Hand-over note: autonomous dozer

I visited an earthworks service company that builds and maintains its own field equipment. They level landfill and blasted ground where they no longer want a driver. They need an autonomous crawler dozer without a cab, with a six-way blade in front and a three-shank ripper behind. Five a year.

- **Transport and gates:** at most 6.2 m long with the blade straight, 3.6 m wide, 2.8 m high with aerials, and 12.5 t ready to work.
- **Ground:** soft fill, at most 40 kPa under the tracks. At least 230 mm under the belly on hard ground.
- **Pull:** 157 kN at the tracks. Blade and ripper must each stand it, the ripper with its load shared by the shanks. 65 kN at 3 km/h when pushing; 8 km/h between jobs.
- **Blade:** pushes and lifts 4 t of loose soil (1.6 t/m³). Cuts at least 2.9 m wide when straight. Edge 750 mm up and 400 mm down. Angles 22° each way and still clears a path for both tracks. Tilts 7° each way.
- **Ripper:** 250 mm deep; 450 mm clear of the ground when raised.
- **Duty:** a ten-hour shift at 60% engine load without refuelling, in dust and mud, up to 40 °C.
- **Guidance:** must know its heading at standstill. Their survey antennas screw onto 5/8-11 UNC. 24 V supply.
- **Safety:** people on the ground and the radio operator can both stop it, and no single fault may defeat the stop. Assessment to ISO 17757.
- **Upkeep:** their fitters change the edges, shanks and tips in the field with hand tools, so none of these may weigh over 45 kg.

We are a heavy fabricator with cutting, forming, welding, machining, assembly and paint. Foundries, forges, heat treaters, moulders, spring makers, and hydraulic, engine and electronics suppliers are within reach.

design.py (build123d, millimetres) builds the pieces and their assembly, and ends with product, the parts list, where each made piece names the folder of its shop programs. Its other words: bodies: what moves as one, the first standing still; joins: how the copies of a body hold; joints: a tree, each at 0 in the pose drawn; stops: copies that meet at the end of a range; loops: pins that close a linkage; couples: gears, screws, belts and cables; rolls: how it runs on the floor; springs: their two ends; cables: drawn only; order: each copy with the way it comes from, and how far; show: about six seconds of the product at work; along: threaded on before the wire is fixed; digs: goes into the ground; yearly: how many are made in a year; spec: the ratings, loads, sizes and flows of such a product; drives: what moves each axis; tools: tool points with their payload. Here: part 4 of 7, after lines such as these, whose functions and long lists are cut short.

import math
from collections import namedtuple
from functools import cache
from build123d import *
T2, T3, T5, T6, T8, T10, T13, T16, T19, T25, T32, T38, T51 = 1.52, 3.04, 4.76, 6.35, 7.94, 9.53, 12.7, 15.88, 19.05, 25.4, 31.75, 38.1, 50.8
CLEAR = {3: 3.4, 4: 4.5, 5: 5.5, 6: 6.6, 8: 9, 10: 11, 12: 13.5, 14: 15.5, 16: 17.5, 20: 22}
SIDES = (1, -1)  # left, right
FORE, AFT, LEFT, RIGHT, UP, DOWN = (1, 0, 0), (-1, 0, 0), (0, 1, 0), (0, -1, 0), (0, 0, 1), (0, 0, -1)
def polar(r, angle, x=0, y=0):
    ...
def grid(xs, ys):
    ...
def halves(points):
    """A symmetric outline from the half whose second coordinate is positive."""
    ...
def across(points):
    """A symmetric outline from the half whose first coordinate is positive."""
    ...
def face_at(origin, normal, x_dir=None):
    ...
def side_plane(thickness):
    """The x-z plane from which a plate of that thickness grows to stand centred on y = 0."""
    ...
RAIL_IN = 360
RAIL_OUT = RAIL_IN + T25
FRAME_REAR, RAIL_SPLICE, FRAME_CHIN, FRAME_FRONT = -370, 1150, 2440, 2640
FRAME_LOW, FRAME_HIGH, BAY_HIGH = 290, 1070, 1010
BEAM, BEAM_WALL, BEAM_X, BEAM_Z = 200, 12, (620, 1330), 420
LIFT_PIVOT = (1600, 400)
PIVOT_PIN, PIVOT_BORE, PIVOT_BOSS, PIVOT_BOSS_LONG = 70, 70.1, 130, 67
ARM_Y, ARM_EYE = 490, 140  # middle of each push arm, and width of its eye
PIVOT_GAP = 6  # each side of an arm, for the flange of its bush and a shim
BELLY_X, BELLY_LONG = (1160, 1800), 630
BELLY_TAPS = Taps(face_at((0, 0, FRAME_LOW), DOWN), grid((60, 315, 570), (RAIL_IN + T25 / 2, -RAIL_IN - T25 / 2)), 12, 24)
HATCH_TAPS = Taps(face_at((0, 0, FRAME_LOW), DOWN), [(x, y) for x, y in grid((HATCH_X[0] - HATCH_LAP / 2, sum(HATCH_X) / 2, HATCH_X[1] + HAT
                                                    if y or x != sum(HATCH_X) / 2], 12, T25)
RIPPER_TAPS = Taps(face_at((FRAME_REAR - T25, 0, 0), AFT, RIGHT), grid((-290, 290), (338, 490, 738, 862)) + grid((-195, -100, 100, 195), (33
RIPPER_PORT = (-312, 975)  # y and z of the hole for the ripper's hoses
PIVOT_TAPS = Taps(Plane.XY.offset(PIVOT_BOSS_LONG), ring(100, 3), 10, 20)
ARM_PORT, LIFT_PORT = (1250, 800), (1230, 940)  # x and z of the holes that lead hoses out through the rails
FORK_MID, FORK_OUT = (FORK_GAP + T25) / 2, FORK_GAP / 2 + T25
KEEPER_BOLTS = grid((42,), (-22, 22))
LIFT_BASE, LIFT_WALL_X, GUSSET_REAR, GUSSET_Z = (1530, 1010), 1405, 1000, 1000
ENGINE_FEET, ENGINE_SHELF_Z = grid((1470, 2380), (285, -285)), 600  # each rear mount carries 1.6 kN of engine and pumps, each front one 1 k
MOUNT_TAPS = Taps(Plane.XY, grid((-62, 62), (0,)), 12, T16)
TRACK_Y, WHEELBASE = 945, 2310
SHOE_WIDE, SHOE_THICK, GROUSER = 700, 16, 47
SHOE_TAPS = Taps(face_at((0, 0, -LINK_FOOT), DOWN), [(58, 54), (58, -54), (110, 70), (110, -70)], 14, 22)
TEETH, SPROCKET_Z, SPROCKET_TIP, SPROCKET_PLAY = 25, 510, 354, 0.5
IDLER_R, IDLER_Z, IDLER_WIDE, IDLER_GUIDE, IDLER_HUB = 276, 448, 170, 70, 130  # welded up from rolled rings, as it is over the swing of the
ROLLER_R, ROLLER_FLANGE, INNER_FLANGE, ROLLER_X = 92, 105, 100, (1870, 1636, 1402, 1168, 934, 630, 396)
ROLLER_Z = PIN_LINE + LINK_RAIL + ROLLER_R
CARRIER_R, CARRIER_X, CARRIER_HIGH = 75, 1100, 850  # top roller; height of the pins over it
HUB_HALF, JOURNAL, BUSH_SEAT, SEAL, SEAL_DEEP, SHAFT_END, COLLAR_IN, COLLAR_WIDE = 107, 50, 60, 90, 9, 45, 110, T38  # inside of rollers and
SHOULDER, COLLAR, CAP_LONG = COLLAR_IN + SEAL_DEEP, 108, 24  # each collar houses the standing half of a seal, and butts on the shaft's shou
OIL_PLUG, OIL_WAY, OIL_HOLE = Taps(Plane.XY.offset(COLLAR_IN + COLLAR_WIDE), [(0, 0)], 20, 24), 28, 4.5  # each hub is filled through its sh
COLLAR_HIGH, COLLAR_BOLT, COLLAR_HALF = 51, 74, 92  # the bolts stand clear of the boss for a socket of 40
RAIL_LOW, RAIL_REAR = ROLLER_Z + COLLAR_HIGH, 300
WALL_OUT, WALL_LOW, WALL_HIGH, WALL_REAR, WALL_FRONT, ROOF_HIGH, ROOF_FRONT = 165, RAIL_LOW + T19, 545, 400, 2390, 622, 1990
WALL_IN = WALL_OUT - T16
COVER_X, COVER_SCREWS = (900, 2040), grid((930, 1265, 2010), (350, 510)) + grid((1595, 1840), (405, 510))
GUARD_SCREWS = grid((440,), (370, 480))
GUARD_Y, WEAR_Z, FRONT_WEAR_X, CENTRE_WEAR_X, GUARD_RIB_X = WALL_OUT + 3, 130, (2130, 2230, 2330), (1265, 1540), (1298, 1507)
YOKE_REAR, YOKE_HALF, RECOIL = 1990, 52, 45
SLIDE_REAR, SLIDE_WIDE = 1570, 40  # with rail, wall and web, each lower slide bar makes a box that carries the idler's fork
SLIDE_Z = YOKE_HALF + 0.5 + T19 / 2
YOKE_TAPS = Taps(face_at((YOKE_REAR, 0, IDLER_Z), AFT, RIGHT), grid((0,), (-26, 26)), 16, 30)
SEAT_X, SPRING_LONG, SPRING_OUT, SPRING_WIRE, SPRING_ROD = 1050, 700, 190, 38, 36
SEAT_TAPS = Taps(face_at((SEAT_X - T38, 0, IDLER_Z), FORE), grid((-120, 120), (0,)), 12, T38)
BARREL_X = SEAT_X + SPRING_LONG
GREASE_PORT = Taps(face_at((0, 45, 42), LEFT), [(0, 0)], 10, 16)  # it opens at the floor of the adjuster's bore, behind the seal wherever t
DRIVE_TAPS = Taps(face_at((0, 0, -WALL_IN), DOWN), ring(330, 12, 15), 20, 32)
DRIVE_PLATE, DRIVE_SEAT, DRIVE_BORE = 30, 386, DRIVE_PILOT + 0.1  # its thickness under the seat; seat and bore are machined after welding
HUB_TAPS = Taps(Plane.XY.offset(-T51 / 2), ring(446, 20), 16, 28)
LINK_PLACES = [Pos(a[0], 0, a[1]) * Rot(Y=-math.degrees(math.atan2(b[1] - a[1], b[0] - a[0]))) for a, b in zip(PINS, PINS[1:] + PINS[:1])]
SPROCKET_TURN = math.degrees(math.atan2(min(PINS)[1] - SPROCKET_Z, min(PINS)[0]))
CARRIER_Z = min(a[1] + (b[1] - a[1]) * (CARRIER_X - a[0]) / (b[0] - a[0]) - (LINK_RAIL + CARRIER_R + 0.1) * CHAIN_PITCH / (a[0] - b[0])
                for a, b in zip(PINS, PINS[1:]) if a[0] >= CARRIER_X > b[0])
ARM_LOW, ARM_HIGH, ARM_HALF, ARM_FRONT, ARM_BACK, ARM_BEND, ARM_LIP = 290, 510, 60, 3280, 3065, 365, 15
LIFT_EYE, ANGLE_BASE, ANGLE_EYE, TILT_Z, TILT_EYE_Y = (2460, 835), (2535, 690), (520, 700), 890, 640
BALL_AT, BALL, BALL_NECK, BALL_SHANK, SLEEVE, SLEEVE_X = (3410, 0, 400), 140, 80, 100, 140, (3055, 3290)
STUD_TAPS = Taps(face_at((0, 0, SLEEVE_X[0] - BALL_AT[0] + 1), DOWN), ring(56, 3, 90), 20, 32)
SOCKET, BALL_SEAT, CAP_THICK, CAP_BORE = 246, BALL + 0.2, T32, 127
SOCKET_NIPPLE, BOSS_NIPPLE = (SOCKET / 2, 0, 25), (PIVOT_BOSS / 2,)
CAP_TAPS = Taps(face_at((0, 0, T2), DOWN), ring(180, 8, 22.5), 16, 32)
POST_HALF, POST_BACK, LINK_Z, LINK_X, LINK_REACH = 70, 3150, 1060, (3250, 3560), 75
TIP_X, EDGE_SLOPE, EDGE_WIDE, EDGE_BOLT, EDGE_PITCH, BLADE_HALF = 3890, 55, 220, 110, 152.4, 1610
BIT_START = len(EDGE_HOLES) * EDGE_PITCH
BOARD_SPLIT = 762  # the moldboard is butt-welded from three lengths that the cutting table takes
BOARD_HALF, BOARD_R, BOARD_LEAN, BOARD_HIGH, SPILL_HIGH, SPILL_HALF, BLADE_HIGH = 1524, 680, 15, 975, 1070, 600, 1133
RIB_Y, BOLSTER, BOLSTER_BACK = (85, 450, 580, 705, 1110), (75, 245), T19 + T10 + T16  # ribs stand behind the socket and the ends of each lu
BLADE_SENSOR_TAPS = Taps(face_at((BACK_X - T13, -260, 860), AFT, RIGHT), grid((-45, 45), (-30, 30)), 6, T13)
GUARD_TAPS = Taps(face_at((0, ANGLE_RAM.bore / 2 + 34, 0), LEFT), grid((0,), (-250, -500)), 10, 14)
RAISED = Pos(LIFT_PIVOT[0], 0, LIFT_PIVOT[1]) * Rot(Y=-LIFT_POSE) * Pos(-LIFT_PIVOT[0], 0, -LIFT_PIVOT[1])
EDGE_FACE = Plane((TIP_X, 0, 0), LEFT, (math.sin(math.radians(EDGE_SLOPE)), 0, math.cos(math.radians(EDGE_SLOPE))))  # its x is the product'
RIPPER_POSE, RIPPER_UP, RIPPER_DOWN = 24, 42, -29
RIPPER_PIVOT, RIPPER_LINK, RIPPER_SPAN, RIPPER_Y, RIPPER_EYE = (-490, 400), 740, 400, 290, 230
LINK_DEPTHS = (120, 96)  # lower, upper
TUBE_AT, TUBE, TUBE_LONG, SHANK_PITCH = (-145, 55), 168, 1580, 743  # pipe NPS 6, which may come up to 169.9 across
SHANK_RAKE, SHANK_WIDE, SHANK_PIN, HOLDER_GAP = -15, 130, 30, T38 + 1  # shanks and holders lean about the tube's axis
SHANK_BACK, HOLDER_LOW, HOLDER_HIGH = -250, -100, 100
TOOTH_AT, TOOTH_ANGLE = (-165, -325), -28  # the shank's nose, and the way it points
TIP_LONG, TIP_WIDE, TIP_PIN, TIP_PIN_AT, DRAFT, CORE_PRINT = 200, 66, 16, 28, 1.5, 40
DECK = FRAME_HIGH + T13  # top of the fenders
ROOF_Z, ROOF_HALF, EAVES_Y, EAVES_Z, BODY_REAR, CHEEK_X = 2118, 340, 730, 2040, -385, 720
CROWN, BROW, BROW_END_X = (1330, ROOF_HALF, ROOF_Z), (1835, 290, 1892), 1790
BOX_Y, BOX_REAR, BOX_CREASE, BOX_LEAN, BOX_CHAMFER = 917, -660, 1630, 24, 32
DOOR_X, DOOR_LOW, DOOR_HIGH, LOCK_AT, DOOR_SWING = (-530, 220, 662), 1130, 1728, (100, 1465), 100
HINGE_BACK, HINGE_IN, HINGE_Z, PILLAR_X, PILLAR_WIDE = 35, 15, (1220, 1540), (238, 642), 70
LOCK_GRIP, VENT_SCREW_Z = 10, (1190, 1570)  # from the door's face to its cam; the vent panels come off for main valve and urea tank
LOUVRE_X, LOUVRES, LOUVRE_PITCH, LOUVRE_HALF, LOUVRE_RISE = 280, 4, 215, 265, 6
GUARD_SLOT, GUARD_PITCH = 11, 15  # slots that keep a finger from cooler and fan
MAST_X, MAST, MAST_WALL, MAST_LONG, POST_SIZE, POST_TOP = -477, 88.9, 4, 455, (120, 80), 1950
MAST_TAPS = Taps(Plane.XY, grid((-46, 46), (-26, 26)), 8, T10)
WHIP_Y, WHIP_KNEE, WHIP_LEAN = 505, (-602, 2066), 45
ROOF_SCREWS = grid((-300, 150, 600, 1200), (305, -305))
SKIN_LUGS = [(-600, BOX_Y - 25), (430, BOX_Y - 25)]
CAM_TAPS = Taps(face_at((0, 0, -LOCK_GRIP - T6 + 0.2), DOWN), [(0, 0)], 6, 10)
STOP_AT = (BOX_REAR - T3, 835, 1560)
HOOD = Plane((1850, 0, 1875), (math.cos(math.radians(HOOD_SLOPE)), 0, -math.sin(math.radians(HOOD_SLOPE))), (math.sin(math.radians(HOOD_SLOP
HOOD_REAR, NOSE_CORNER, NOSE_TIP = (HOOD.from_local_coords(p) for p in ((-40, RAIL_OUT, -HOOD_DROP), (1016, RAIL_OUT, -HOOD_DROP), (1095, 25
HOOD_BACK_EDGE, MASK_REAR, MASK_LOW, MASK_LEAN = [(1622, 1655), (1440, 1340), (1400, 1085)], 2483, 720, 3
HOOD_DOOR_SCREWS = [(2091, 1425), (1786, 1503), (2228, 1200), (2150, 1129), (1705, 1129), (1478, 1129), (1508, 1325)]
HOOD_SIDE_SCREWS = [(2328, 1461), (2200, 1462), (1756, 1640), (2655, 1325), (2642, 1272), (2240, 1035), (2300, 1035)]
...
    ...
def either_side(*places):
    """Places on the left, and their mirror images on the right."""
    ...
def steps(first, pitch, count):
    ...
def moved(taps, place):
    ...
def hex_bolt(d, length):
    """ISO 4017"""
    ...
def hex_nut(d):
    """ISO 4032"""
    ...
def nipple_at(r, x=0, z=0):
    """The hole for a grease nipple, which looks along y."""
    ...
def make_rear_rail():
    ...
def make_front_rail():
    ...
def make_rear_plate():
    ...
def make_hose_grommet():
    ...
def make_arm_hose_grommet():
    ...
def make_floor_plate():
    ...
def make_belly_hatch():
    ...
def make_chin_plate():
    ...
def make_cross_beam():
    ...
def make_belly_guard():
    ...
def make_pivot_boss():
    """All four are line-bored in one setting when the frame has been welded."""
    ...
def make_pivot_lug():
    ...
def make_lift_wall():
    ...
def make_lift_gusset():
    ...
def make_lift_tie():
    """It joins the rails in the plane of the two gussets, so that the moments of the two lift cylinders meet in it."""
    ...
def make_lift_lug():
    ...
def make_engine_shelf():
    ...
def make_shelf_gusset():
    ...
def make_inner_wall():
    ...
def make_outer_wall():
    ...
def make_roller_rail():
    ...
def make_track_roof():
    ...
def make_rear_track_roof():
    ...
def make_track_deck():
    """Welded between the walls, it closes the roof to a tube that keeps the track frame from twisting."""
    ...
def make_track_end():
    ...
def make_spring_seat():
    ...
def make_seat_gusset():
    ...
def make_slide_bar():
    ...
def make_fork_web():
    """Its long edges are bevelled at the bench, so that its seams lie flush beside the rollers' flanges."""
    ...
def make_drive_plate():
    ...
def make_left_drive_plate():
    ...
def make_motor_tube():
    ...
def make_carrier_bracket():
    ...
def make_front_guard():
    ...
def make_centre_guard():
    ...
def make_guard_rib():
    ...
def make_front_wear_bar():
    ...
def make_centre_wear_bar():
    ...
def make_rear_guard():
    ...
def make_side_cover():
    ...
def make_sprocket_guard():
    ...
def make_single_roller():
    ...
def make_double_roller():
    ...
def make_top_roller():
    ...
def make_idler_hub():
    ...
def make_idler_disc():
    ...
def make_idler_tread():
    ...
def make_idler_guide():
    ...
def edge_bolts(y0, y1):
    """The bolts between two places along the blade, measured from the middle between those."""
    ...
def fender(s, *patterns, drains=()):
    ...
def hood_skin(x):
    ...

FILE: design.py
def make_battery_curb():
    with BuildPart() as curb:
        extrude(oblong(side_plane(T10), -220, 220, 0, 30), T10)
    return curb.part


def make_battery_strap():
    half, top = BATTERY[0] / 2 + 4, BATTERY[2]
    with BuildPart() as strap:
        extrude(bent_section(side_plane(50), [(-x, z) for x, z in across([(half + 48, STRAP_GAP), (half, STRAP_GAP), (half, top)])], T5, 4), 50)
        clear(STRAP_TAPS)
    return strap.part


def make_urea_tank():
    with BuildPart() as tank:
        block(-150, 150, -158, 158, 0, 10, 12)
        block(-172, 172, -125, 125, 0, 340, 35)
        drum((-80, 40, 340), UP, 70, 40)  # filler
        drum((70, 0, 340), UP, 130, 55)  # header with pump and level sensor
        clear(UREA_TAPS)
    return tank.part


# ---------------------------------------------------------------- Cooling

def make_cooler():
    (rear, front), (low, high) = COOLER_X, COOLER_Z
    with BuildPart() as cooler:
        block(FRAME_REAR + 5, COOLER_BOLT_X[1] + 22, -RAIL_OUT - 4, RAIL_OUT + 4, DECK, DECK + T6, 8)
        block(rear, front, -COOLER_HALF, COOLER_HALF, DECK + T6, high + 70)
        for x in (rear, front - 12):
            block(x, x + 12, 25 - COOLER_HALF, COOLER_HALF - 25, low + 10, high - 10, mode=Mode.SUBTRACT)
        for y, d in COOLER_STUBS:
            drum((front, y, STUB_Z), FORE, d, 45)
        drum((*RADIATOR_CAP, STUB_Z), FORE, 40, rear - RADIATOR_CAP[0])  # filler elbow
        drum((*RADIATOR_CAP, STUB_Z - 22), UP, 48, 62)
        drum((*RADIATOR_CAP, STUB_Z + 40), UP, 55, 22)  # pressure cap
        drill(Plane.XY, grid(COOLER_BOLT_X, (RAIL_IN + T25 / 2, -RAIL_IN - T25 / 2)), CLEAR[12])
        for taps in SHROUD_TAPS:
            tap(taps)
    return cooler.part

def make_fan_shroud():
    (low, high), y = COOLER_Z, COOLER_HALF
    side = [(SHROUD_X, y, low), (SHROUD_X, y, high), (COOLER_X[1], y, high), (COOLER_X[1] - 36, y, high - 36), (COOLER_X[1] - 36, y, low + 36), (COOLER_X[1], y, low)]
    with BuildPart() as shroud:
        folded((-300, 0, FAN_Z), both(*side[:2]), *[both((SHROUD_X, y, z), (COOLER_X[1], y, z)) for z in COOLER_Z], side, right(*side))
        drill(Plane.YZ, [(0, FAN_Z)], FAN + 16)
        clear(SHROUD_TAPS[0])
    return shroud.part


def make_fan_guard():
    front, foot = ([(x, i * FAN_GUARD_HALF, FAN_Z + j * FAN_GUARD_HALF) for i, j in ((1, 1), (-1, 1), (-1, -1), (1, -1))] for x in (FAN_GUARD_X, SHROUD_X + T3))
    plane, rows = Plane.YZ.shift_origin((0, 0, FAN_Z)), steps(-20 * GUARD_PITCH, GUARD_PITCH, 41)
    with BuildPart() as guard:
        folded((-300, 0, FAN_Z), front, *[[front[k - 1], front[k], foot[k], foot[k - 1]] for k in range(4)])
        pierce(slots(plane, [(y, z) for y, z in grid((-228, -76, 76, 228), rows) if max(abs(y), abs(z)) > 85], 142, GUARD_SLOT))
        drill(plane, [(0, 0)], 150)
    return guard.part


def make_fan_bracket():
    foot = SHROUD_X + T3
    with BuildPart() as bracket:
        extrude(bent_section(side_plane(110), [(x, FAN_Z + z) for x, z in halves([(foot, 404), (foot, 355), (FAN_MOTOR_X - T6, 315)])], T6, 8), 110)
        drill(FAN_MOTOR_TAPS.face, [(0, 0)], SAE_A_PILOT + 0.45)
        clear(FAN_MOTOR_TAPS)
    return bracket.part


def make_fan_motor():
    """Its z points aft from its flange."""
    with BuildPart() as motor:
        extrude(wrap(Plane.XY, [(0, -53.2, 13), (0, 0, 48), (0, 53.2, 13), (0, 0, 48)]), -16)
        drum((0, 0, 0), UP, SAE_A_PILOT, 6)
        extrude(slots(Plane.XY.offset(-16), [(12, 0)], 104, 80), -110)
        extrude(discs(Plane.XY.offset(-126), 28, grid((-8, 32), (0,))), -20)
        drum((0, 0, 6), DOWN, 25.1, 80, Mode.SUBTRACT)
        drill(Plane.XY, FAN_MOTOR_TAPS.points, FAN_MOTOR_TAPS.d, 16)
    return motor.part


def make_fan_shaft():
    with BuildPart() as shaft:
        revolve(profile([(0, -74), (12.5, -74), (12.5, 75), (9.5, 75), (9.5, 104), (6, 104), (6, 122), (0, 122)]), Axis.Z)
        block(-2.4, 2.4, 0, 11.5, 78, 102)  # key
    return shaft.part


def make_fan_nut():
    with BuildPart() as nut:
        add(hex_nut(12))
        drum((0, 0, 0), UP, 16.9, 14.4)
        Hole(6)
    return nut.part


def make_fan():
    with BuildPart() as fan:
        drum((0, 0, 75), UP, 170, 30)
        for k in range(7):
            extrude(outline(Plane(Pos(0, 0, 90) * Rot(Z=360 * k / 7) * Rot(X=22)), halves([(70, 25), (170, 62), (FAN / 2 - 10, 72, 25)])), 2.5, both=True)
        Hole(9.52)
        block(-2.42, 2.42, 0, 11.8, 70, 110, mode=Mode.SUBTRACT)
    return fan.part


# ---------------------------------------------------------------- Controls

def make_control_shelf():
    with BuildPart() as shelf:
        block(*SHELF_X, -RAIL_OUT - 5, RAIL_OUT + 5, DECK, SHELF_Z, 15)
        pierce(oblong(Plane.XY, SHELF_X[0] + 35, SHELF_X[1] - 35, -45, 45, 40))
        drill(Plane.XY, grid(SHELF_BOLT_X, (RAIL_IN + T25 / 2, -RAIL_IN - T25 / 2)), CLEAR[12])
        for taps in units_on(SHELF_Z):
            tap_through(taps)
    return shelf.part


def units_on(z, s=None):
    return [moved(unit_taps(name), UNIT_PLACES[name]) for name, unit in UNITS.items() if unit.at[2] == z and (s is None or s * unit.at[1] > 0)]


def make_left_fender():
    return fender(1, *units_on(DECK, 1), moved(UREA_TAPS, Pos(*UREA_AT, DECK)), *[moved(STRAP_TAPS, place) for place in BATTERIES])


def make_right_fender():
    return fender(-1, *units_on(DECK, -1), moved(VALVE_TAPS, Pos(*VALVE_AT, DECK)), moved(tank_taps(OIL_TANK), Pos(OIL_TANK.at)), drains=[tuple(TANK_BOSSES[0].position)[:2]])


def plug_at(name, k):
    """The mouth of a unit's k-th plug."""
    (length, width, high), count = UNITS[name].size, UNITS[name].plugs
    return (k - (count - 1) / 2) * min(31, (length - 44) // max(count - 1, 1)), width / 2 + 22, min(high / 2 + 2, 32)


def pole_x(k, n):
    """The n-th pole of the safety board's k-th terminal."""
    return plug_at("Safety case", k)[0] + ((TERMINALS[k] - 1) / 2 - n) * POLE_PITCH


def sealed_unit(name, fins=0):
    length, width, high = UNITS[name].size
    with BuildPart() as unit:
        block(-length / 2 - 19, length / 2 + 19, -width / 2, width / 2, 0, 4, 6)
        block(-length / 2, length / 2, -width / 2, width / 2, 0, high, 8)
        for k in range(fins):
            x = (k - (fins - 1) / 2) * (length - 30) / fins
            block(x - 3.5, x + 3.5, -width / 2, width / 2, high - 14, high, mode=Mode.SUBTRACT)
        for k in range(UNITS[name].plugs):
            drum(plug_at(name, k), RIGHT, 22, 22)
        clear(unit_taps(name))
    return unit.part


def make_computer():
    return sealed_unit("Computer", 16)


def make_gnss_receiver():
    return sealed_unit("GNSS receiver")


def make_controller():
    return sealed_unit("Controller", 12)


def make_inertial_unit():
    return sealed_unit("Inertial unit")


def make_fuse_box():
    return sealed_unit("Fuse box")


def make_radio():
    return sealed_unit("Radio")


def make_converter():
    return sealed_unit("Converter", 6)


def make_safety_case():
    length, width, high = UNITS["Safety case"].size
    with BuildPart() as case:
        add(sealed_unit("Safety case"))
        block(3 - length / 2, length / 2 - 3, 3 - width / 2, width / 2 - 3, 4, high, 5, Mode.SUBTRACT)
        extrude(discs(LID_TAPS.face, 12, LID_TAPS.points), 4 - high)
        extrude(discs(BOARD_TAPS.face, 7, BOARD_TAPS.points), 4 - BOARD_Z)
        for k in range(UNITS["Safety case"].plugs):
            drum(plug_at("Safety case", k), RIGHT, 8, 30, Mode.SUBTRACT)
        tap(LID_TAPS)
        tap(BOARD_TAPS)
    return case.part


def make_safety_lid():
    length, width, high = UNITS["Safety case"].size
    with BuildPart() as lid:
        block(-length / 2, length / 2, -width / 2, width / 2, high, high + 4, 8)
        clear(LID_TAPS)
    return lid.part


def make_safety_board():
    with BuildPart() as board:
        block(-BOARD[0] / 2, BOARD[0] / 2, -BOARD[1] / 2, BOARD[1] / 2, 0, 1.6)
        drill(Plane.XY, BOARD_TAPS.points, 3.2)
    return board.part


# ---------------------------------------------------------------- Where each copy stands

def on(origin, normal, x_dir=None):
    return Location(face_at(origin, normal, x_dir))


def pair(y, x=0, z=0):
    """A copy on the left and one on the right, both the same way round."""
    return [Pos(x, s * y, z) for s in SIDES]


def outward(x, y, z):
    """A copy on the left and one on the right, each with its axis pointing outward."""
    return [on((x, s * y, z), (0, s, 0)) for s in SIDES]


def heads(taps, grip, hosts=(Location(),)):
    """The screws of a pattern on each of its hosts, with their heads that far off the tapped face."""
    return [host * Location(taps.face) * Pos(x, y, grip) for host in hosts for x, y in taps.points]


def placed(name, piece):
    return [place * piece for place in PLACES[name]]


HERE = [Location()]
PLACES = {}

SHELVES = [Pos(x, y, ENGINE_SHELF_Z) * Rot(Z=0 if y > 0 else 180) for x, y in ENGINE_FEET]
PIVOT_BOSSES = [on((LIFT_PIVOT[0], s * (ARM_Y + e * (ARM_EYE / 2 + PIVOT_GAP)), LIFT_PIVOT[1]), (0, s * e, 0)) for s in SIDES for e in (-1, 1)]
PLACES |= {
    "Rear rail": pair(RAIL_IN + T25 / 2), "Front rail": pair(RAIL_IN + T25 / 2), "Rear plate": HERE, "Floor plate": HERE, "Chin plate": HERE,
    "Cross beam": [Pos(x, 0, BEAM_Z) for x in BEAM_X],
    "Belly guard": [Pos(x, 0, 0) for x in BELLY_X], "Belly bolt": heads(BELLY_TAPS, T19, [Pos(x, 0, 0) for x in BELLY_X]),
    "Belly hatch": HERE, "Hatch bolt": heads(HATCH_TAPS, T19),
    "Pivot boss": PIVOT_BOSSES, "Pivot lug": pair(ARM_Y + ARM_EYE / 2 + PIVOT_GAP + PIVOT_BOSS_LONG / 2), "Pivot shim": PIVOT_BOSSES,
    "Lift wall": [Location(), Pos(2 * LIFT_WALL_X - T25, 0, 0) * Rot(Z=180)],
    "Lift gusset": [Pos(0, 0, GUSSET_Z), Pos(0, 0, GUSSET_Z + T19) * Rot(X=180)], "Lift tie": HERE,
    "Lift lug": [Pos(0, s * (ARM_Y + e * FORK_MID), 0) for s in SIDES for e in (-1, 1)],
    "Engine shelf": SHELVES, "Shelf gusset": SHELVES,
    "Hose grommet": outward(LIFT_PORT[0], RAIL_OUT, LIFT_PORT[1]) + [on((FRAME_REAR - T25, *RIPPER_PORT), AFT)], "Arm hose grommet": outward(ARM_PORT[0], RAIL_OUT, ARM_PORT[1]),
}

TRACKS = pair(TRACK_Y)
ROLLERS = [on((x, s * TRACK_Y, ROLLER_Z), (0, s, 0), UP) for s in SIDES for x in ROLLER_X]
IDLERS = outward(WHEELBASE, TRACK_Y, IDLER_Z)
CARRIERS = outward(CARRIER_X, TRACK_Y, CARRIER_Z)
HUBS = ROLLERS + IDLERS + CARRIERS
ENDS = (Location(), Rot(X=180))
COLLARS = [track * Pos(x, e * (COLLAR_IN + COLLAR_WIDE / 2), ROLLER_Z) * Rot(Z=90 - 90 * e) for track in TRACKS for x in ROLLER_X for e in SIDES]
RECOILS = [on((BARREL_X, s * TRACK_Y, IDLER_Z), FORE, (0, 0, s)) * Rot(Z=180) for s in SIDES]
SPROCKETS = [hub * Rot(Z=-s * SPROCKET_TURN) for s, hub in zip(SIDES, outward(0, TRACK_Y, SPROCKET_Z))]
YOKE_ARMS = [track * Pos(0, 0, IDLER_Z) * end * Pos(0, COLLAR_IN + T38 / 2, -IDLER_Z) for track in TRACKS for end in ENDS]
SHOES = [track * link for track in TRACKS for link in LINK_PLACES]
GUARD_SIDES = [track * Pos(0, e * GUARD_Y, 0) for track in TRACKS for e in SIDES]
WEAR_BARS = [track * Pos(0, e * (GUARD_Y - (T13 + T25) / 2), 0) for track in TRACKS for e in SIDES]
WASHERS = [shaft * end for shaft in CARRIERS for end in (Pos(0, 0, COLLAR_IN + CAP_LONG), Rot(X=180) * Pos(0, 0, WALL_OUT + T25))]
PLACES |= {
    "Inner wall": pair(TRACK_Y - WALL_OUT + T16 / 2), "Outer wall": pair(TRACK_Y + WALL_OUT - T16 / 2),
    "Roller rail": [track * Pos(0, 0, RAIL_LOW + T19 / 2) * end for track in TRACKS for end in ENDS],
    "Track roof": TRACKS, "Rear track roof": TRACKS, "Track end": TRACKS, "Spring seat": TRACKS,
    "Seat gusset": [track * Pos(0, 0, IDLER_Z + 60) * end for track in TRACKS for end in ENDS],
    "Slide bar": [track * Pos(0, e * (WALL_IN - SLIDE_WIDE / 2), IDLER_Z + h * SLIDE_Z) for track in TRACKS for e in SIDES for h in SIDES],
    "Fork web": [track * Pos(0, e * (COLLAR_IN + T10 / 2), 0) for track in TRACKS for e in SIDES], "Track deck": TRACKS,
    "Left drive plate": outward(0, TRACK_Y - WALL_IN, SPROCKET_Z)[:1], "Drive plate": outward(0, TRACK_Y - WALL_IN, SPROCKET_Z)[1:],
    "Motor tube": outward(0, RAIL_OUT, SPROCKET_Z), "Carrier bracket": pair(TRACK_Y - WALL_OUT - T25 / 2),
    "Front guard": GUARD_SIDES, "Centre guard": GUARD_SIDES, "Rear guard": GUARD_SIDES,
    "Guard rib": [track * Pos(x, e * GUARD_Y, 0) * Rot(Z=90 - 90 * e) for track in TRACKS for e in SIDES for x in GUARD_RIB_X], "Front wear bar": WEAR_BARS, "Centre wear bar": WEAR_BARS,
    "Wear bar bolt": [track * on((x, e * (GUARD_Y + T13 / 2), WEAR_Z), (0, e, 0)) for track in TRACKS for e in SIDES for x in FRONT_WEAR_X + CENTRE_WEAR_X],
    "Side cover": pair(TRACK_Y + WALL_OUT + T5 / 2), "Sprocket guard": pair(TRACK_Y + WALL_OUT + T5 / 2),
    "Cover bolt": [on((x, s * (TRACK_Y + WALL_OUT + T5), z), (0, s, 0)) for s in SIDES for x, z in COVER_SCREWS + GUARD_SCREWS],
    "Single roller": [p for k, p in enumerate(ROLLERS) if k % 7 % 2 == 0], "Double roller": [p for k, p in enumerate(ROLLERS) if k % 7 % 2], "Top roller": CARRIERS,
    "Idler hub": IDLERS, "Idler tread": IDLERS, "Idler guide": [p * Rot(Z=180) for p in IDLERS], "Idler disc": [p * end * Pos(0, 0, 55) for p in IDLERS for end in ENDS],
    "Roller bush": [p * end * Pos(0, 0, HUB_HALF - SEAL_DEEP) for p in HUBS for end in ENDS],
    "Roller seal": [p * end * Pos(0, 0, z) for p in HUBS for z in (HUB_HALF - SEAL_DEEP, (HUB_HALF + COLLAR_IN) / 2) for end in ENDS],
    "Roller shaft": ROLLERS + IDLERS, "Oil plug": heads(OIL_PLUG, 0, ROLLERS + IDLERS), "Roller collar": COLLARS,
    "Roller bolt": [p * Pos(x, 0, 0) * Rot(X=180) for p in COLLARS for x in (-COLLAR_BOLT, COLLAR_BOLT)],
    "Carrier collar": [p * Rot(X=180) * Pos(0, 0, COLLAR_IN) for p in CARRIERS], "Carrier cap": [p * Pos(0, 0, COLLAR_IN) for p in CARRIERS],
    "Carrier shaft": CARRIERS, "End washer": WASHERS, "End bolt": [p * Pos(0, 0, T10) for p in WASHERS],
    "Yoke arm": YOKE_ARMS, "Yoke plate": TRACKS, "Yoke bolt": heads(YOKE_TAPS, T38, YOKE_ARMS),
    "Piston bolt": [on((YOKE_REAR, s * TRACK_Y, IDLER_Z), FORE) for s in SIDES],
    "Adjuster barrel": RECOILS, "Adjuster piston": [p * Pos(0, 0, 70) for p in RECOILS], "Adjuster seal": [p * Pos(0, 0, 82.25) for p in RECOILS],
    "Grease valve": heads(GREASE_PORT, 0, RECOILS), "Spring rod": RECOILS, "Spring plate": TRACKS, "Spring plate bolt": heads(SEAT_TAPS, T38, TRACKS),
    "Recoil spring": [p * Pos(0, 0, -SPRING_LONG) for p in RECOILS], "Spring nut": [p * Pos(0, 0, -SPRING_LONG - T38) * Rot(X=180) for p in RECOILS],
    "Travel motor": outward(0, TRACK_Y, SPROCKET_Z), "Drive bolt": heads(DRIVE_TAPS, DRIVE_PLATE, outward(0, TRACK_Y, SPROCKET_Z)),
    "Travel hub": SPROCKETS, "Sprocket": SPROCKETS, "Sprocket bolt": heads(HUB_TAPS, T51, SPROCKETS),
    "Track chain": TRACKS, "Shoe": SHOES, "Shoe bolt": heads(SHOE_TAPS, SHOE_THICK, SHOES),
}

def raised(*places):
    return [RAISED * place for place in places]


def up_there(x, y, z):
    return (RAISED * Pos(x, y, z)).position


def ram_places(base, end, base_pin, end_pin):
    """Barrel and rod of a cylinder between two pins with those directions."""
    way = (Vector(end) - Vector(base)).normalized()
    return [on(at, way, Vector(pin) - way * way.dot(Vector(pin))) for at, pin in ((base, base_pin), (end, end_pin))]


def cross_pin(at, y, keeper_angle, hand):
    """A pin that lies across the machine, with its keeper on that hand."""
    (x, z), (dx, dz) = at, polar(1, keeper_angle)
    return on((x, y, z), (0, hand, 0), (dx, 0, dz))


def fork(place):
    return [place * Pos(0, 0, e * FORK_MID) for e in (-1, 1)]


ARM_UP, ARM_OUT = RAISED.z_axis.direction, RAISED.x_axis.direction
BALL_PLACE = RAISED * on(BALL_AT, FORE)
CAPS = [BALL_PLACE, BALL_PLACE * Rot(Z=180)]
ARM_HANDS = raised(*[Pos(0, 0, (ARM_LOW + ARM_HIGH) / 2) * end for end in ENDS])
ARM_BOSSES = [on((LIFT_PIVOT[0], s * ARM_Y, LIFT_PIVOT[1]), (0, s, 0), (-s, 0, -s)) for s in SIDES]  # their nipples look up and aft
PIN_AT = {
    **{f"{hand} lift base": cross_pin(LIFT_BASE, s * ARM_Y, 180, s) for hand, s in (("left", 1), ("right", -1))},
    **{f"{hand} lift eye": RAISED * cross_pin(LIFT_EYE, s * ARM_Y, 250, s) for hand, s in (("left", 1), ("right", -1))},
    **{f"{hand} angle base": RAISED * cross_pin(ANGLE_BASE, s * ARM_Y, 225, s) for hand, s in (("left", 1), ("right", -1))},
    **{f"{hand} angle eye": RAISED * on((BALL_AT[0], s * ANGLE_EYE[0], ANGLE_EYE[1]), DOWN) for hand, s in (("left", 1), ("right", -1))},
    "tilt base": RAISED * on((BALL_AT[0], 0, TILT_Z), UP, AFT), "tilt eye": RAISED * on((BALL_AT[0], TILT_EYE_Y, TILT_Z), UP),
    "link base": RAISED * on((LINK_X[0], 0, LINK_Z), UP, AFT), "link eye": RAISED * on((LINK_X[1], 0, LINK_Z), UP),
}


def ram_between(name, base_pin, end_pin):
    return ram_places(PIN_AT[f"{name} base"].position, PIN_AT[f"{name} eye"].position, base_pin, end_pin)


LIFT_RAMS = [ram_between(f"{hand} lift", RIGHT, RIGHT) for hand in ("left", "right")]
ANGLE_RAMS = [ram_between(f"{hand} angle", LEFT, ARM_UP) for hand in ("left", "right")]
TILT_RAMS, LINK_ENDS = ram_between("tilt", -ARM_UP, ARM_UP), ram_between("link", ARM_UP, ARM_UP)
EDGE_MIDDLE = RAISED * Location(EDGE_FACE) * Pos(0, EDGE_BOLT, 0)
PLOUGH_BOLTS = [EDGE_MIDDLE * Pos(y, up - EDGE_BOLT, 0) for y, up in edge_bolts(-BOARD_HALF, BOARD_HALF)]
BOLSTER_MIDDLE = Location(EDGE_FACE.offset(T16 / 2 - BOLSTER_BACK))
PLACES |= {
    "Arm plate": raised(Pos(0, 0, ARM_LOW), Pos(0, 0, ARM_HIGH - T16)), "Arm outer wall": ARM_HANDS, "Arm inner wall": ARM_HANDS,
    "Arm boss": ARM_BOSSES, "Pivot bush": [p * end * Pos(0, 0, ARM_EYE / 2) for p in ARM_BOSSES for end in ENDS],
    "Pivot pin": PIVOT_BOSSES[::2], "Pivot bolt": heads(PIVOT_TAPS, 14, PIVOT_BOSSES[::2]),
    "Lift tower": raised(*PLACES["Lift lug"]), "Post side": raised(*pair(POST_HALF + T19 / 2)), "Post front": [RAISED], "Post back": [RAISED],
    "Post lug": fork(PIN_AT["link base"]), "Post spacer": raised(Pos(0, 0, LINK_Z)), "Tilt lug": fork(PIN_AT["tilt base"]),
    "Ball sleeve": [BALL_PLACE], "Ball stud": [BALL_PLACE], "Stud washer": [BALL_PLACE], "Stud bolt": heads(STUD_TAPS, T19 + 1, [BALL_PLACE]),
    "Ball socket": [BALL_PLACE], "Ball cap": CAPS, "Cap shim": CAPS, "Cap bolt": heads(CAP_TAPS, T2 + CAP_THICK, [BALL_PLACE]),
    "Moldboard centre": [RAISED], "Moldboard wing": raised(Pos(0, (BOARD_HALF + BOARD_SPLIT) / 2, 0)), "Right moldboard wing": raised(Pos(0, -(BOARD_HALF + BOARD_SPLIT) / 2, 0)),
    "Blade back": raised(*pair(BOARD_HALF / 2)),
    "Blade rib": raised(*[Pos(0, s * y, 0) for s in SIDES for y in RIB_Y]),
    "Edge bolster": raised(*[BOLSTER_MIDDLE * Rot(Y=turn) * BOLSTER_MIDDLE.inverse() * Pos(0, BOARD_HALF / 2, 0) for turn in (0, 180)]), "End plate": raised(*pair(BOARD_HALF + T13 / 2)),
    "Cutting edge": [EDGE_MIDDLE * Rot(Z=turn) * Pos(0.5, 0, 0) for turn in (0, 180)],
    "End bit": [EDGE_MIDDLE * Pos(BIT_START + 0.5, 0, 0)], "Right end bit": [EDGE_MIDDLE * Rot(Z=180) * Pos(BIT_START + 0.5, 0, 0)],
    "Plough bolt": PLOUGH_BOLTS, "Plough nut": [p * Pos(0, 0, -BOLSTER_BACK) * Rot(X=180) for p in PLOUGH_BOLTS],
    "Blade lug": [p for name in ("left angle eye", "right angle eye", "tilt eye") for p in fork(PIN_AT[name])], "Link lug": fork(PIN_AT["link eye"]),
    "Link upright": [RAISED], "Link gusset": raised(*pair(RIB_Y[0])), "Sensor pad": [RAISED],
    "Lift barrel": [ram[0] for ram in LIFT_RAMS], "Lift rod": [ram[1] for ram in LIFT_RAMS],
    "Angle barrel": [ram[0] for ram in ANGLE_RAMS], "Angle rod": [ram[1] for ram in ANGLE_RAMS],
    "Angle bearing": [PIN_AT[f"{hand} angle {end}"] for hand in ("left", "right") for end in ("base", "eye")],
    "Cylinder guard": [ram[0] for ram in ANGLE_RAMS], "Guard bolt": heads(GUARD_TAPS, T5, [ram[0] for ram in ANGLE_RAMS]),
    "Tilt barrel": TILT_RAMS[:1], "Tilt rod": TILT_RAMS[1:], "Tilt bearing": [PIN_AT["tilt base"], PIN_AT["tilt eye"]],
    "Link body": LINK_ENDS[:1], "Link rod": LINK_ENDS[1:], "Link bearing": [PIN_AT["link base"], PIN_AT["link eye"]],
}

CARRIAGE_AT = polar(RIPPER_LINK, 180 - RIPPER_POSE, *RIPPER_PIVOT)
CARRIAGE = Pos(CARRIAGE_AT[0], 0, CARRIAGE_AT[1])
HOLDERS = [CARRIAGE * Pos(TUBE_AT[0], k * SHANK_PITCH, TUBE_AT[1]) * Rot(Y=-SHANK_RAKE) for k in (1, 0, -1)]
TIPS = [holder * Pos(TOOTH_AT[0], 0, TOOTH_AT[1]) * Rot(Y=-TOOTH_ANGLE) for holder in HOLDERS]
SHANK_PINS = [holder * on((SHANK_BACK + SHANK_WIDE / 2, 0, 20), LEFT) for holder in HOLDERS]
CHEEKS = [Pos(0, s * (RIPPER_Y + e * FORK_MID), 0) for s in SIDES for e in (-1, 1)]
RIPPER_LINKS = [[Pos(RIPPER_PIVOT[0], s * RIPPER_Y, RIPPER_PIVOT[1] + rise) * Rot(Y=RIPPER_POSE) * Rot(X=90) for s in SIDES] for rise in (0, RIPPER_SPAN)]
for level, rise, angles in (("lower", 0, (75, 90)), ("upper", RIPPER_SPAN, (-75, -100))):
    for hand, s in (("left", 1), ("right", -1)):
        for end, (x, z), angle in zip(("base", "eye"), (RIPPER_PIVOT, CARRIAGE_AT), angles):
            PIN_AT[f"{hand} {level} link {end}"] = cross_pin((x, z + rise), s * RIPPER_Y, angle, s)
PIN_AT |= {"ripper base": cross_pin(RIPPER_PIVOT, 0, 0, -1), "ripper eye": cross_pin((CARRIAGE_AT[0], CARRIAGE_AT[1] + RIPPER_EYE), 0, 230, -1)}
RIPPER_RAMS = ram_between("ripper", RIGHT, RIGHT)
PLACES |= {
    "Ripper bracket": HERE, "Bracket bolt": heads(RIPPER_TAPS, T25), "Bracket cheek": CHEEKS, "Bracket lug": pair(FORK_MID),
    "Lower link": RIPPER_LINKS[0], "Upper link": RIPPER_LINKS[1],
    "Link bush": [link * Pos(x, 0, 0) * end * Pos(0, 0, T51 / 2) for links in RIPPER_LINKS for link in links for x in (0, -RIPPER_LINK) for end in ENDS],
    "Carriage cheek": [CARRIAGE * p for p in CHEEKS], "Carriage lug": [CARRIAGE * p for p in pair(FORK_MID)],
    "Ripper tube": [HOLDERS[1]], "Tube cap": [HOLDERS[1] * p for p in pair(TUBE_LONG / 2 + T8 / 2)],
    "Holder side": [holder * p for holder in HOLDERS for p in pair((HOLDER_GAP + T16) / 2)],
    "Holder block": [holder * Pos(x, 0, 0) for holder in HOLDERS for x in (SHANK_BACK - 0.5 - T25 / 2, SHANK_BACK + SHANK_WIDE + 0.5 + T25 / 2)],
    "Shank": HOLDERS, "Shank pin": SHANK_PINS, "Shank washer": [p * Rot(X=180) * Pos(0, 0, HOLDER_GAP / 2 + T16) for p in SHANK_PINS],
    "Shank bolt": [p * Rot(X=180) * Pos(0, 0, HOLDER_GAP / 2 + T16 + T6) for p in SHANK_PINS],
    "Ripper tip": TIPS, "Tip pin": [tip * on((TIP_PIN_AT, 0, 0), LEFT) for tip in TIPS], "Ripper barrel": RIPPER_RAMS[:1], "Ripper rod": RIPPER_RAMS[1:],
    "Grease nipple": heads(nipple_at(*BOSS_NIPPLE), 0, ARM_BOSSES) + heads(nipple_at(*SOCKET_NIPPLE), 0, [BALL_PLACE])
    + [nipple for links, depth in zip(RIPPER_LINKS, LINK_DEPTHS) for link in links for x in (0, -RIPPER_LINK) for nipple in heads(nipple_at(depth / 2, x), 0, [link])],
    "Pin": list(PIN_AT.values()), "Keeper": [p * Pos(0, 0, FORK_OUT) for p in PIN_AT.values()],
    "Keeper bolt": [p * Pos(x, y, FORK_OUT + T8) for p in PIN_AT.values() for x, y in KEEPER_BOLTS],
}

POST_BOLTS = [(MAST_AT[0] + dx, MAST_AT[1]) for dx in (-30, 30)]
CHEEK_BOLTS = [tuple(lug.position)[:2] for lug in CHEEK_LUGS]
TAB_PLACES = either_side(*[tab.location for tab in CHEEK_TABS])
LOUVRE_PLACES = [Pos(x, 0, ROOF_Z + T3 + 1) * Rot(Y=-LOUVRE_RISE) for x in steps(LOUVRE_X + 2, LOUVRE_PITCH, LOUVRES)]
SHOULDER_UP = normal_of(CROWN, shoulder(0, EAVES_Y), shoulder(0, ROOF_HALF))
REAR_LAMPS, REAR_SENSOR = [on((BODY_REAR - T3, s * 590, 2015), AFT) for s in SIDES], [on((BODY_REAR - T3, 0, 2040), AFT)]
WHIP = Pos(WHIP_KNEE[0], 0, WHIP_KNEE[1]) * Rot(Y=-WHIP_LEAN) * Pos(-48, 0, 0)
HEAD_LAMP = Location(HOOD) * Pos(LAMP_AT, 0, T3)
BOW_PLACES = [Location(HOOD) * Pos(x, 0, 0) for x in BOWS]
SLAT_PLACES = steps(MASK_LOW - NOSE_TIP.Z + SLAT_LOW, SLAT_PITCH, SLATS)
POD_PATH = [hood_skin(POD_REAR), *POD_LINE]
LIDAR, CAMERAS = on((LIDAR_X, 0, POD_LINE[2][1]), DOWN), outward(CAMERA_AT[0], POD_HALF + T3, CAMERA_AT[1])
HOOPS = [Pos(x, s * HOOP_Y, DECK) for x in HOOP_X for s in SIDES]
MASTS = pair(MAST_AT[1], MAST_AT[0], POST_TOP + T10)
HINGES = [Pos(DOOR_X[0] - HINGE_BACK, s * (BOX_Y - HINGE_IN), z) * end for s, end in zip(SIDES, ENDS) for z in HINGE_Z]
LOCKS, STOP_BUTTONS = outward(LOCK_AT[0], BOX_Y + T3, LOCK_AT[1]), [on((STOP_AT[0], s * STOP_AT[1], STOP_AT[2]), AFT) for s in SIDES]
HORN, CHAMFER_STRAPS = [on((BODY_REAR - T3, *HORN_AT), AFT)], [Location(HOOD) * Location(side) * Pos(CHAMFER_STRAP_X, s * 30, 0) for s, side in zip(SIDES, CHAMFERS)]
SENSORS = [LIDAR, *CAMERAS, *REAR_LAMPS, *REAR_SENSOR, *HORN]
PLACES |= {
    "Left fender": HERE, "Right fender": HERE, "Outrigger": [Pos(x, 0, 0) * Rot(Z=turn) for turn in (0, 180) for x in OUTRIGGER_X],

    "Fender bolt": heads(rail_taps(*FENDER_BOLT_X), T13, PLACES["Rear rail"]),
    "Hoop foot": HOOPS, "Hoop post": [p * Pos(0, 0, T10) for p in HOOPS], "Hoop beam": [Pos(x, 0, HOOP_BEAM_Z) for x in HOOP_X], "Roof bar": pair(ROOF_SCREWS[0][1]),
    "Hoop bolt": heads(FOOT_TAPS, T10, HOOPS),
    "Roof": HERE, "Roof louvre": LOUVRE_PLACES[:-1], "Exhaust louvre": LOUVRE_PLACES[-1:],
    "Roof screw": [Pos(x, y, ROOF_Z + T3) for x, y in ROOF_SCREWS],
    "Roof fin": [on(Vector(p) + n * T3, n) for p, n in ((shoulder(0, 562), SHOULDER_UP), (*right(shoulder(0, 562)), Vector(*right(SHOULDER_UP))))],
    **{f"{hand} {name}": HERE for name in ("shoulder", "cheek", "intake", "box cap", "box corner", "box front", "door") for hand in ("Left", "Right")},
    "Rear grille": HERE, "Grille strip": pair(REAR_GRILLE_SCREWS[0][0]), "Grille bolt": [on((BODY_REAR - 2 * T3, y, z), AFT) for y, z in REAR_GRILLE_SCREWS], "Horn": HORN,
    "Rear wall": HERE, "Grommet": [on((BODY_REAR, y, z), FORE) for y, z in AERIAL_LEADS] + [HOOD.location * Pos(lead) * Rot(X=180) for lead in POD_LEADS], "Box liner": pair(LINER_Y - T3 / 2),
    "Vent panel": [Pos(sum(PILLAR_X) / 2, 0, 0) * Rot(Z=turn) for turn in (0, 180)], "Vent screw": [on((x, s * (BOX_Y + T3), z), (0, s, 0)) for s in SIDES for x, z in grid(PILLAR_X, VENT_SCREW_Z)],
    "Cheek tab": TAB_PLACES, "Cheek screw": [p * Pos(0, 0, T3) for p in TAB_PLACES], "Cheek bolt": [on((x, s * y, FRAME_HIGH), DOWN) for s in SIDES for x, y in CHEEK_BOLTS],
    "Door pillar": [Pos(x, s * (BOX_Y - T6 / 2), 0) for s in SIDES for x in PILLAR_X], "Hinge leaf": HINGES, "Hinge arm": HINGES,
    "Lock body": LOCKS, "Lock barrel": LOCKS, "Lock cam": [p * Pos(0, 0, -LOCK_GRIP) for p in LOCKS], "Cam screw": heads(CAM_TAPS, 0.2, LOCKS),
    "Stop button": STOP_BUTTONS, "Panel nut": [p * Pos(0, 0, -T3) * Rot(X=180) for p in LOCKS + STOP_BUTTONS],
    "Skin lug": either_side(*[Pos(x, y, DECK) for x, y in SKIN_LUGS], *CHEEK_LUGS), "Skin bolt": [on((x, s * y, FRAME_HIGH), DOWN) for s in SIDES for x, y in SKIN_LUGS + POST_BOLTS],
    "Mast foot": pair(MAST_AT[1], MAST_AT[0], DECK), "Mast post": pair(MAST_AT[1], MAST_AT[0], DECK + T13), "Post cap": MASTS, "Mast base": [p * Pos(0, 0, T10) for p in MASTS],
    "Mast bolt": heads(MAST_TAPS, T10, MASTS), "Mast tube": [p * Pos(0, 0, T10) * Rot(Z=90 + 90 * s) for s, p in zip(SIDES, MASTS)], "Mast cap": [p * Pos(0, 0, T10 + MAST_LONG) for p in MASTS],
    "GNSS antenna": [p * Pos(0, 0, T10 + MAST_LONG + T8) for p in MASTS], "Antenna bolt": [p * Pos(0, 0, T10 + MAST_LONG) * Rot(X=180) for p in MASTS],
    "Whip bracket": pair(WHIP_Y), "Whip": [p * WHIP for p in pair(WHIP_Y)], "Whip nut": [p * WHIP * Pos(0, 0, -T8) * Rot(X=180) for p in pair(WHIP_Y)],
    "Hood top": HERE, "Hood nose": HERE, "Hood bow": BOW_PLACES, "Hood side": pair(RAIL_OUT + T3 / 2), "Hood frame": pair(RAIL_OUT - T8 / 2),
    "Left hood door": pair(RAIL_OUT + T3 / 2)[:1], "Right hood door": pair(RAIL_OUT + T3 / 2)[1:],
    "Hood screw": [on((x, s * (RAIL_OUT + T3), z), (0, s, 0)) for s in SIDES for x, z in HOOD_DOOR_SCREWS + HOOD_SIDE_SCREWS],
    "Bow screw": [bow * Location(side) * Pos(x, y, T3) for bow in BOW_PLACES for side in CHAMFERS for x, y in BOW_SCREWS],
    "Chamfer strap": CHAMFER_STRAPS, "Chamfer screw": [strap * Pos(x, y, T3) for strap in CHAMFER_STRAPS for x, y in CHAMFER_SCREWS],
    "Hood bolt": [on((x, s * (RAIL_OUT + T3), z), (0, s, 0)) for s in SIDES for x, z in HOOD_SCREWS + MASK_SCREWS],
    "Nose mask": HERE, "Grille slat": [Pos(MASK_FACE.from_local_coords((0, y, 0))) * Rot(Y=MASK_LEAN) for y in SLAT_PLACES],
    "Pod top": HERE, "Pod side": pair(POD_HALF + T3 / 2), "Lidar": [LIDAR], "Camera": CAMERAS, "Head lamp": [HEAD_LAMP],
    "Rear lamp": REAR_LAMPS, "Rear sensor": REAR_SENSOR, "Sensor screw": heads(TWO_SCREWS, T3, SENSORS) + heads(LAMP_TAPS, T3, [HEAD_LAMP]),
}

CRANK, ADAPTER_PLACE = Pos(CRANK_AT), on((0, 0, 0), AFT)
TRAVEL_PORTS = [(x, s * 132, z) for s, x in zip(SIDES, (-260, -395)) for z in (35, -35)]
COOLER_STUBS = [(30, 45), (-60, 45), (-230, 32), (-300, 32), (290, AIR_STUB), (-150, AIR_STUB)]  # in and out: coolant, oil, charge air
CATALYST, AIR_CLEANER = (CRANK * Pos(x, y, TRAY_Z + T6) for x, y in (CATALYST_AT, AIR_CLEANER_AT))
EXHAUST_START = (CATALYST * Pos(-CATALYST_TAIL - BELLOWS_LONG, 0, CATALYST_AXIS)).position
EXHAUST_END = Pos(EXHAUST_TOP[0], EXHAUST_START.Y, EXHAUST_TOP[1])
FILTERS = [on((FILTER_X, s * RAIL_IN, FILTER_Z), (0, -s, 0), (s, 0, 0)) for s in SIDES]
TANKS = (FUEL_TANK, OIL_TANK)
TANK_SEATS = (Pos(FUEL_TANK.at[0], 0, FUEL_TANK.at[2]), Pos(OIL_TANK.at))
TANK_FEET = [[seat * Pos(0, y, 0) for x, y in tank_taps(tank).points if x > 0] for tank, seat in zip(TANKS, TANK_SEATS)]
LID_PLACES = [Pos(tank.at) * Pos(0, 0, TANK_FLOOR + tank.size[2] + T3) for tank in TANKS]
NECKS, RINGS = [on(FILLER_AT, (0, *polar(1, 180 - FILLER_RISE))), LID_PLACES[1] * Pos(OIL_TANK.neck)], [lid * Pos(tank.ring) for lid, tank in zip(LID_PLACES, TANKS)]
SPUDS = [LID_PLACES[0] * Pos(FUEL_TANK.neck), NECKS[0] * Pos(0, 0, -T5) * Rot(X=180), *[Pos(OIL_TANK.at) * on((x, OIL_TANK.size[1] / 2 + T3, z), LEFT) for x, z in SPUD_AT]]
TANK_BOSSES = [Pos(OIL_TANK.at) * place for place in (on((*DRAIN_AT, T8), DOWN), on((OIL_TANK.size[0] / 2 + T3, *SIGHT_AT), FORE))]
BATTERIES, VALVE, FAN_PLACE = [Pos(*BATTERY_AT, DECK) * Pos(0, k * BATTERY_PITCH, 0) for k in (0, 1)], Pos(*VALVE_AT, DECK), Location(FAN_MOTOR_TAPS.face)
BATTERY_SWITCH = BATTERIES[1] * Pos(POLES[1])
UNIT_PLACES = {name: Pos(unit.at) * Rot(Z=180 * (unit.at[1] > 0)) for name, unit in UNITS.items()}
BLADE_SENSOR = RAISED * Location(BLADE_SENSOR_TAPS.face)
PLACES |= {
    "Engine mount": SHELVES, "Mount bolt": heads(MOUNT_TAPS, 5, SHELVES), "Engine bolt": [p * Pos(0, 0, MOUNT_HIGH + 16) for p in SHELVES],
    **{name: [CRANK] for name in ("Engine", "Crankshaft", "Coupling", "Travel pump", "Pump shaft", "Implement pump", "Gear pump", "Engine tray")},
    "Coupling bolt": heads(FLYWHEEL_TAPS, 12, [CRANK]), "Pump adapter": [CRANK * ADAPTER_PLACE], "Adapter bolt": heads(HOUSING_TAPS, ADAPTER_THICK, [CRANK]),
    "Pump bolt": heads(PUMP_TAPS, 20, [CRANK * ADAPTER_PLACE]), "Implement pump bolt": heads(IMPLEMENT_TAPS, 16, [CRANK]), "Gear pump bolt": heads(GEAR_TAPS, 12, [CRANK]),
    "Tray bolt": heads(TRAY_TAPS, T6, [CRANK]), "Catalyst": [CATALYST], "Exhaust pipe": HERE, "Air cleaner": [AIR_CLEANER], "Saddle bolt": heads(SADDLE_TAPS, T6, [CATALYST, AIR_CLEANER]),
    "Exhaust bellows": [on(EXHAUST_START, FORE)], "Exhaust lagging": HERE, "Exhaust stay": HERE, "Stay pad": HERE, "Stay bolt": heads(STAY_TAPS, T3), "Rain cap": [EXHAUST_END], "Rain flap": [EXHAUST_END],
    "Tank baffle": [Pos(OIL_TANK.at) * Pos(0, BAFFLE_Y, 0)], "Tank boss": TANK_BOSSES, "Drain plug": [TANK_BOSSES[0] * Pos(0, 0, T19)], "Sight glass": [TANK_BOSSES[1] * Pos(0, 0, T19)],
    "Fuel filter": FILTERS, "Filter bolt": [p * Pos(x - FILTER_X, 0, 8) for p in FILTERS for x, _ in FILTER_SCREWS],
    "Tank bearer": [TANK_SEATS[0] * Pos(x, 0, 0) for x, y in tank_taps(FUEL_TANK).points if y > 0],
    **{f"{name} tank {part}": [Pos(tank.at)] for name, tank in zip(("Fuel", "Oil"), TANKS) for part in ("tub", "lid")}, "Fuel tank foot": TANK_FEET[0], "Oil tank foot": TANK_FEET[1],
    "Tank bolt": [place for tank, seat in zip(TANKS, TANK_SEATS) for place in heads(tank_taps(tank), T8, [seat])],
    "Filler neck": NECKS, "Filler cap": NECKS, "Tank ring": RINGS, "Fuel sender": RINGS[:1], "Return filter": RINGS[1:], "Ring screw": heads(RING_TAPS, INSERT_Z - T13, RINGS),
    "Ring gasket": RINGS, "Tank spud": SPUDS, "Filler bracket": HERE, "Battery switch": [BATTERY_SWITCH],
    "Main valve": [VALVE], "Valve bolt": heads(VALVE_TAPS, 10, [VALVE]), "Battery": BATTERIES, "Battery curb": [BATTERIES[0] * Pos(0, y, 0) for y in steps(-BATTERY_PITCH / 2, BATTERY_PITCH, 3)], "Battery strap": BATTERIES, "Strap bolt": heads(STRAP_TAPS, STRAP_GAP + T5, BATTERIES),
    "Urea tank": [Pos(*UREA_AT, DECK)], "Urea tank bolt": heads(UREA_TAPS, 10, [Pos(*UREA_AT, DECK)]),
    "Cooler": HERE, "Deck bolt": heads(rail_taps(*COOLER_BOLT_X), T13 + T6, PLACES["Rear rail"]) + heads(rail_taps(*SHELF_BOLT_X), T13 + T6, PLACES["Rear rail"]),
    "Fan shroud": HERE, "Shroud bolt": [place for taps in SHROUD_TAPS for place in heads(taps, T3)], "Fan guard": HERE, "Fan bracket": HERE, "Fan motor": [FAN_PLACE], "Fan shaft": [FAN_PLACE], "Fan": [FAN_PLACE],
    "Fan nut": [FAN_PLACE * Pos(0, 0, 105)], "Fan motor bolt": heads(FAN_MOTOR_TAPS, T6),
    "Control shelf": HERE, **{name: [place] for name, place in UNIT_PLACES.items()}, "Inertial unit": [UNIT_PLACES["Inertial unit"], BLADE_SENSOR],
    "Unit screw": [place for name in UNITS for place in heads(unit_taps(name), 4, [UNIT_PLACES[name]])] + heads(unit_taps("Inertial unit"), 4, [BLADE_SENSOR]),
    "Safety lid": [UNIT_PLACES["Safety case"]], "Lid screw": heads(LID_TAPS, 4, [UNIT_PLACES["Safety case"]]),
    "Safety board": [UNIT_PLACES["Safety case"] * Pos(0, 0, BOARD_Z)], "Board screw": heads(BOARD_TAPS, 1.6, [UNIT_PLACES["Safety case"]]),
}

if __name__ == "__main__":
    assembly = Compound(children=[
        *placed("Rear rail", make_rear_rail()),  # Rear rail
        *placed("Front rail", make_front_rail()),  # Front rail
        *placed("Rear plate", make_rear_plate()),  # Rear plate
        *placed("Floor plate", make_floor_plate()),  # Floor plate
        *placed("Chin plate", make_chin_plate()),  # Chin plate
        *placed("Cross beam", make_cross_beam()),  # Cross beam
        *placed("Belly guard", make_belly_guard()),  # Belly guard
        *placed("Belly bolt", hex_bolt(12, 35)),  # Belly bolt
        *placed("Belly hatch", make_belly_hatch()),  # Belly hatch
        *placed("Hatch bolt", hex_bolt(12, 40)),  # Hatch bolt
        *placed("Pivot boss", make_pivot_boss()),  # Pivot boss
        *placed("Pivot lug", make_pivot_lug()),  # Pivot lug
        *placed("Lift wall", make_lift_wall()),  # Lift wall
        *placed("Lift gusset", make_lift_gusset()),  # Lift gusset
        *placed("Lift tie", make_lift_tie()),  # Lift tie
        *placed("Lift lug", make_lift_lug()),  # Lift lug
        *placed("Engine shelf", make_engine_shelf()),  # Engine shelf
        *placed("Shelf gusset", make_shelf_gusset()),  # Shelf gusset
        *placed("Hose grommet", make_hose_grommet()),  # Hose grommet
        *placed("Arm hose grommet", make_arm_hose_grommet()),  # Arm hose grommet
        *placed("Inner wall", make_inner_wall()),  # Inner wall
        *placed("Outer wall", make_outer_wall()),  # Outer wall
        *placed("Roller rail", make_roller_rail()),  # Roller rail
        *placed("Track roof", make_track_roof()),  # Track roof
        *placed("Rear track roof", make_rear_track_roof()),  # Rear track roof
        *placed("Track end", make_track_end()),  # Track end
        *placed("Spring seat", make_spring_seat()),  # Spring seat
        *placed("Seat gusset", make_seat_gusset()),  # Seat gusset
        *placed("Slide bar", make_slide_bar()),  # Slide bar
        *placed("Fork web", make_fork_web()),  # Fork web
        *placed("Track deck", make_track_deck()),  # Track deck
        *placed("Drive plate", make_drive_plate()),  # Drive plate
        *placed("Left drive plate", make_left_drive_plate()),  # Left drive plate
        *placed("Motor tube", make_motor_tube()),  # Motor tube
        *placed("Carrier bracket", make_carrier_bracket()),  # Carrier bracket
        *placed("Front guard", make_front_guard()),  # Front guard
        *placed("Centre guard", make_centre_guard()),  # Centre guard
        *placed("Rear guard", make_rear_guard()),  # Rear guard
        *placed("Guard rib", make_guard_rib()),  # Guard rib
        *placed("Front wear bar", make_front_wear_bar()),  # Front wear bar
        *placed("Centre wear bar", make_centre_wear_bar()),  # Centre wear bar
        *placed("Wear bar bolt", hex_bolt(12, 35)),  # Wear bar bolt
        *placed("Side cover", make_side_cover()),  # Side cover
        *placed("Sprocket guard", make_sprocket_guard()),  # Sprocket guard
        *placed("Cover bolt", hex_bolt(12, 18)),  # Cover bolt
        *placed("Single roller", make_single_roller()),  # Single roller
        *placed("Double roller", make_double_roller()),  # Double roller
        *placed("Top roller", make_top_roller()),  # Top roller
        *placed("Idler hub", make_idler_hub()),  # Idler hub
        *placed("Idler tread", make_idler_tread()),  # Idler tread
        *placed("Idler guide", make_idler_guide()),  # Idler guide
        *placed("Idler disc", make_idler_disc()),  # Idler disc
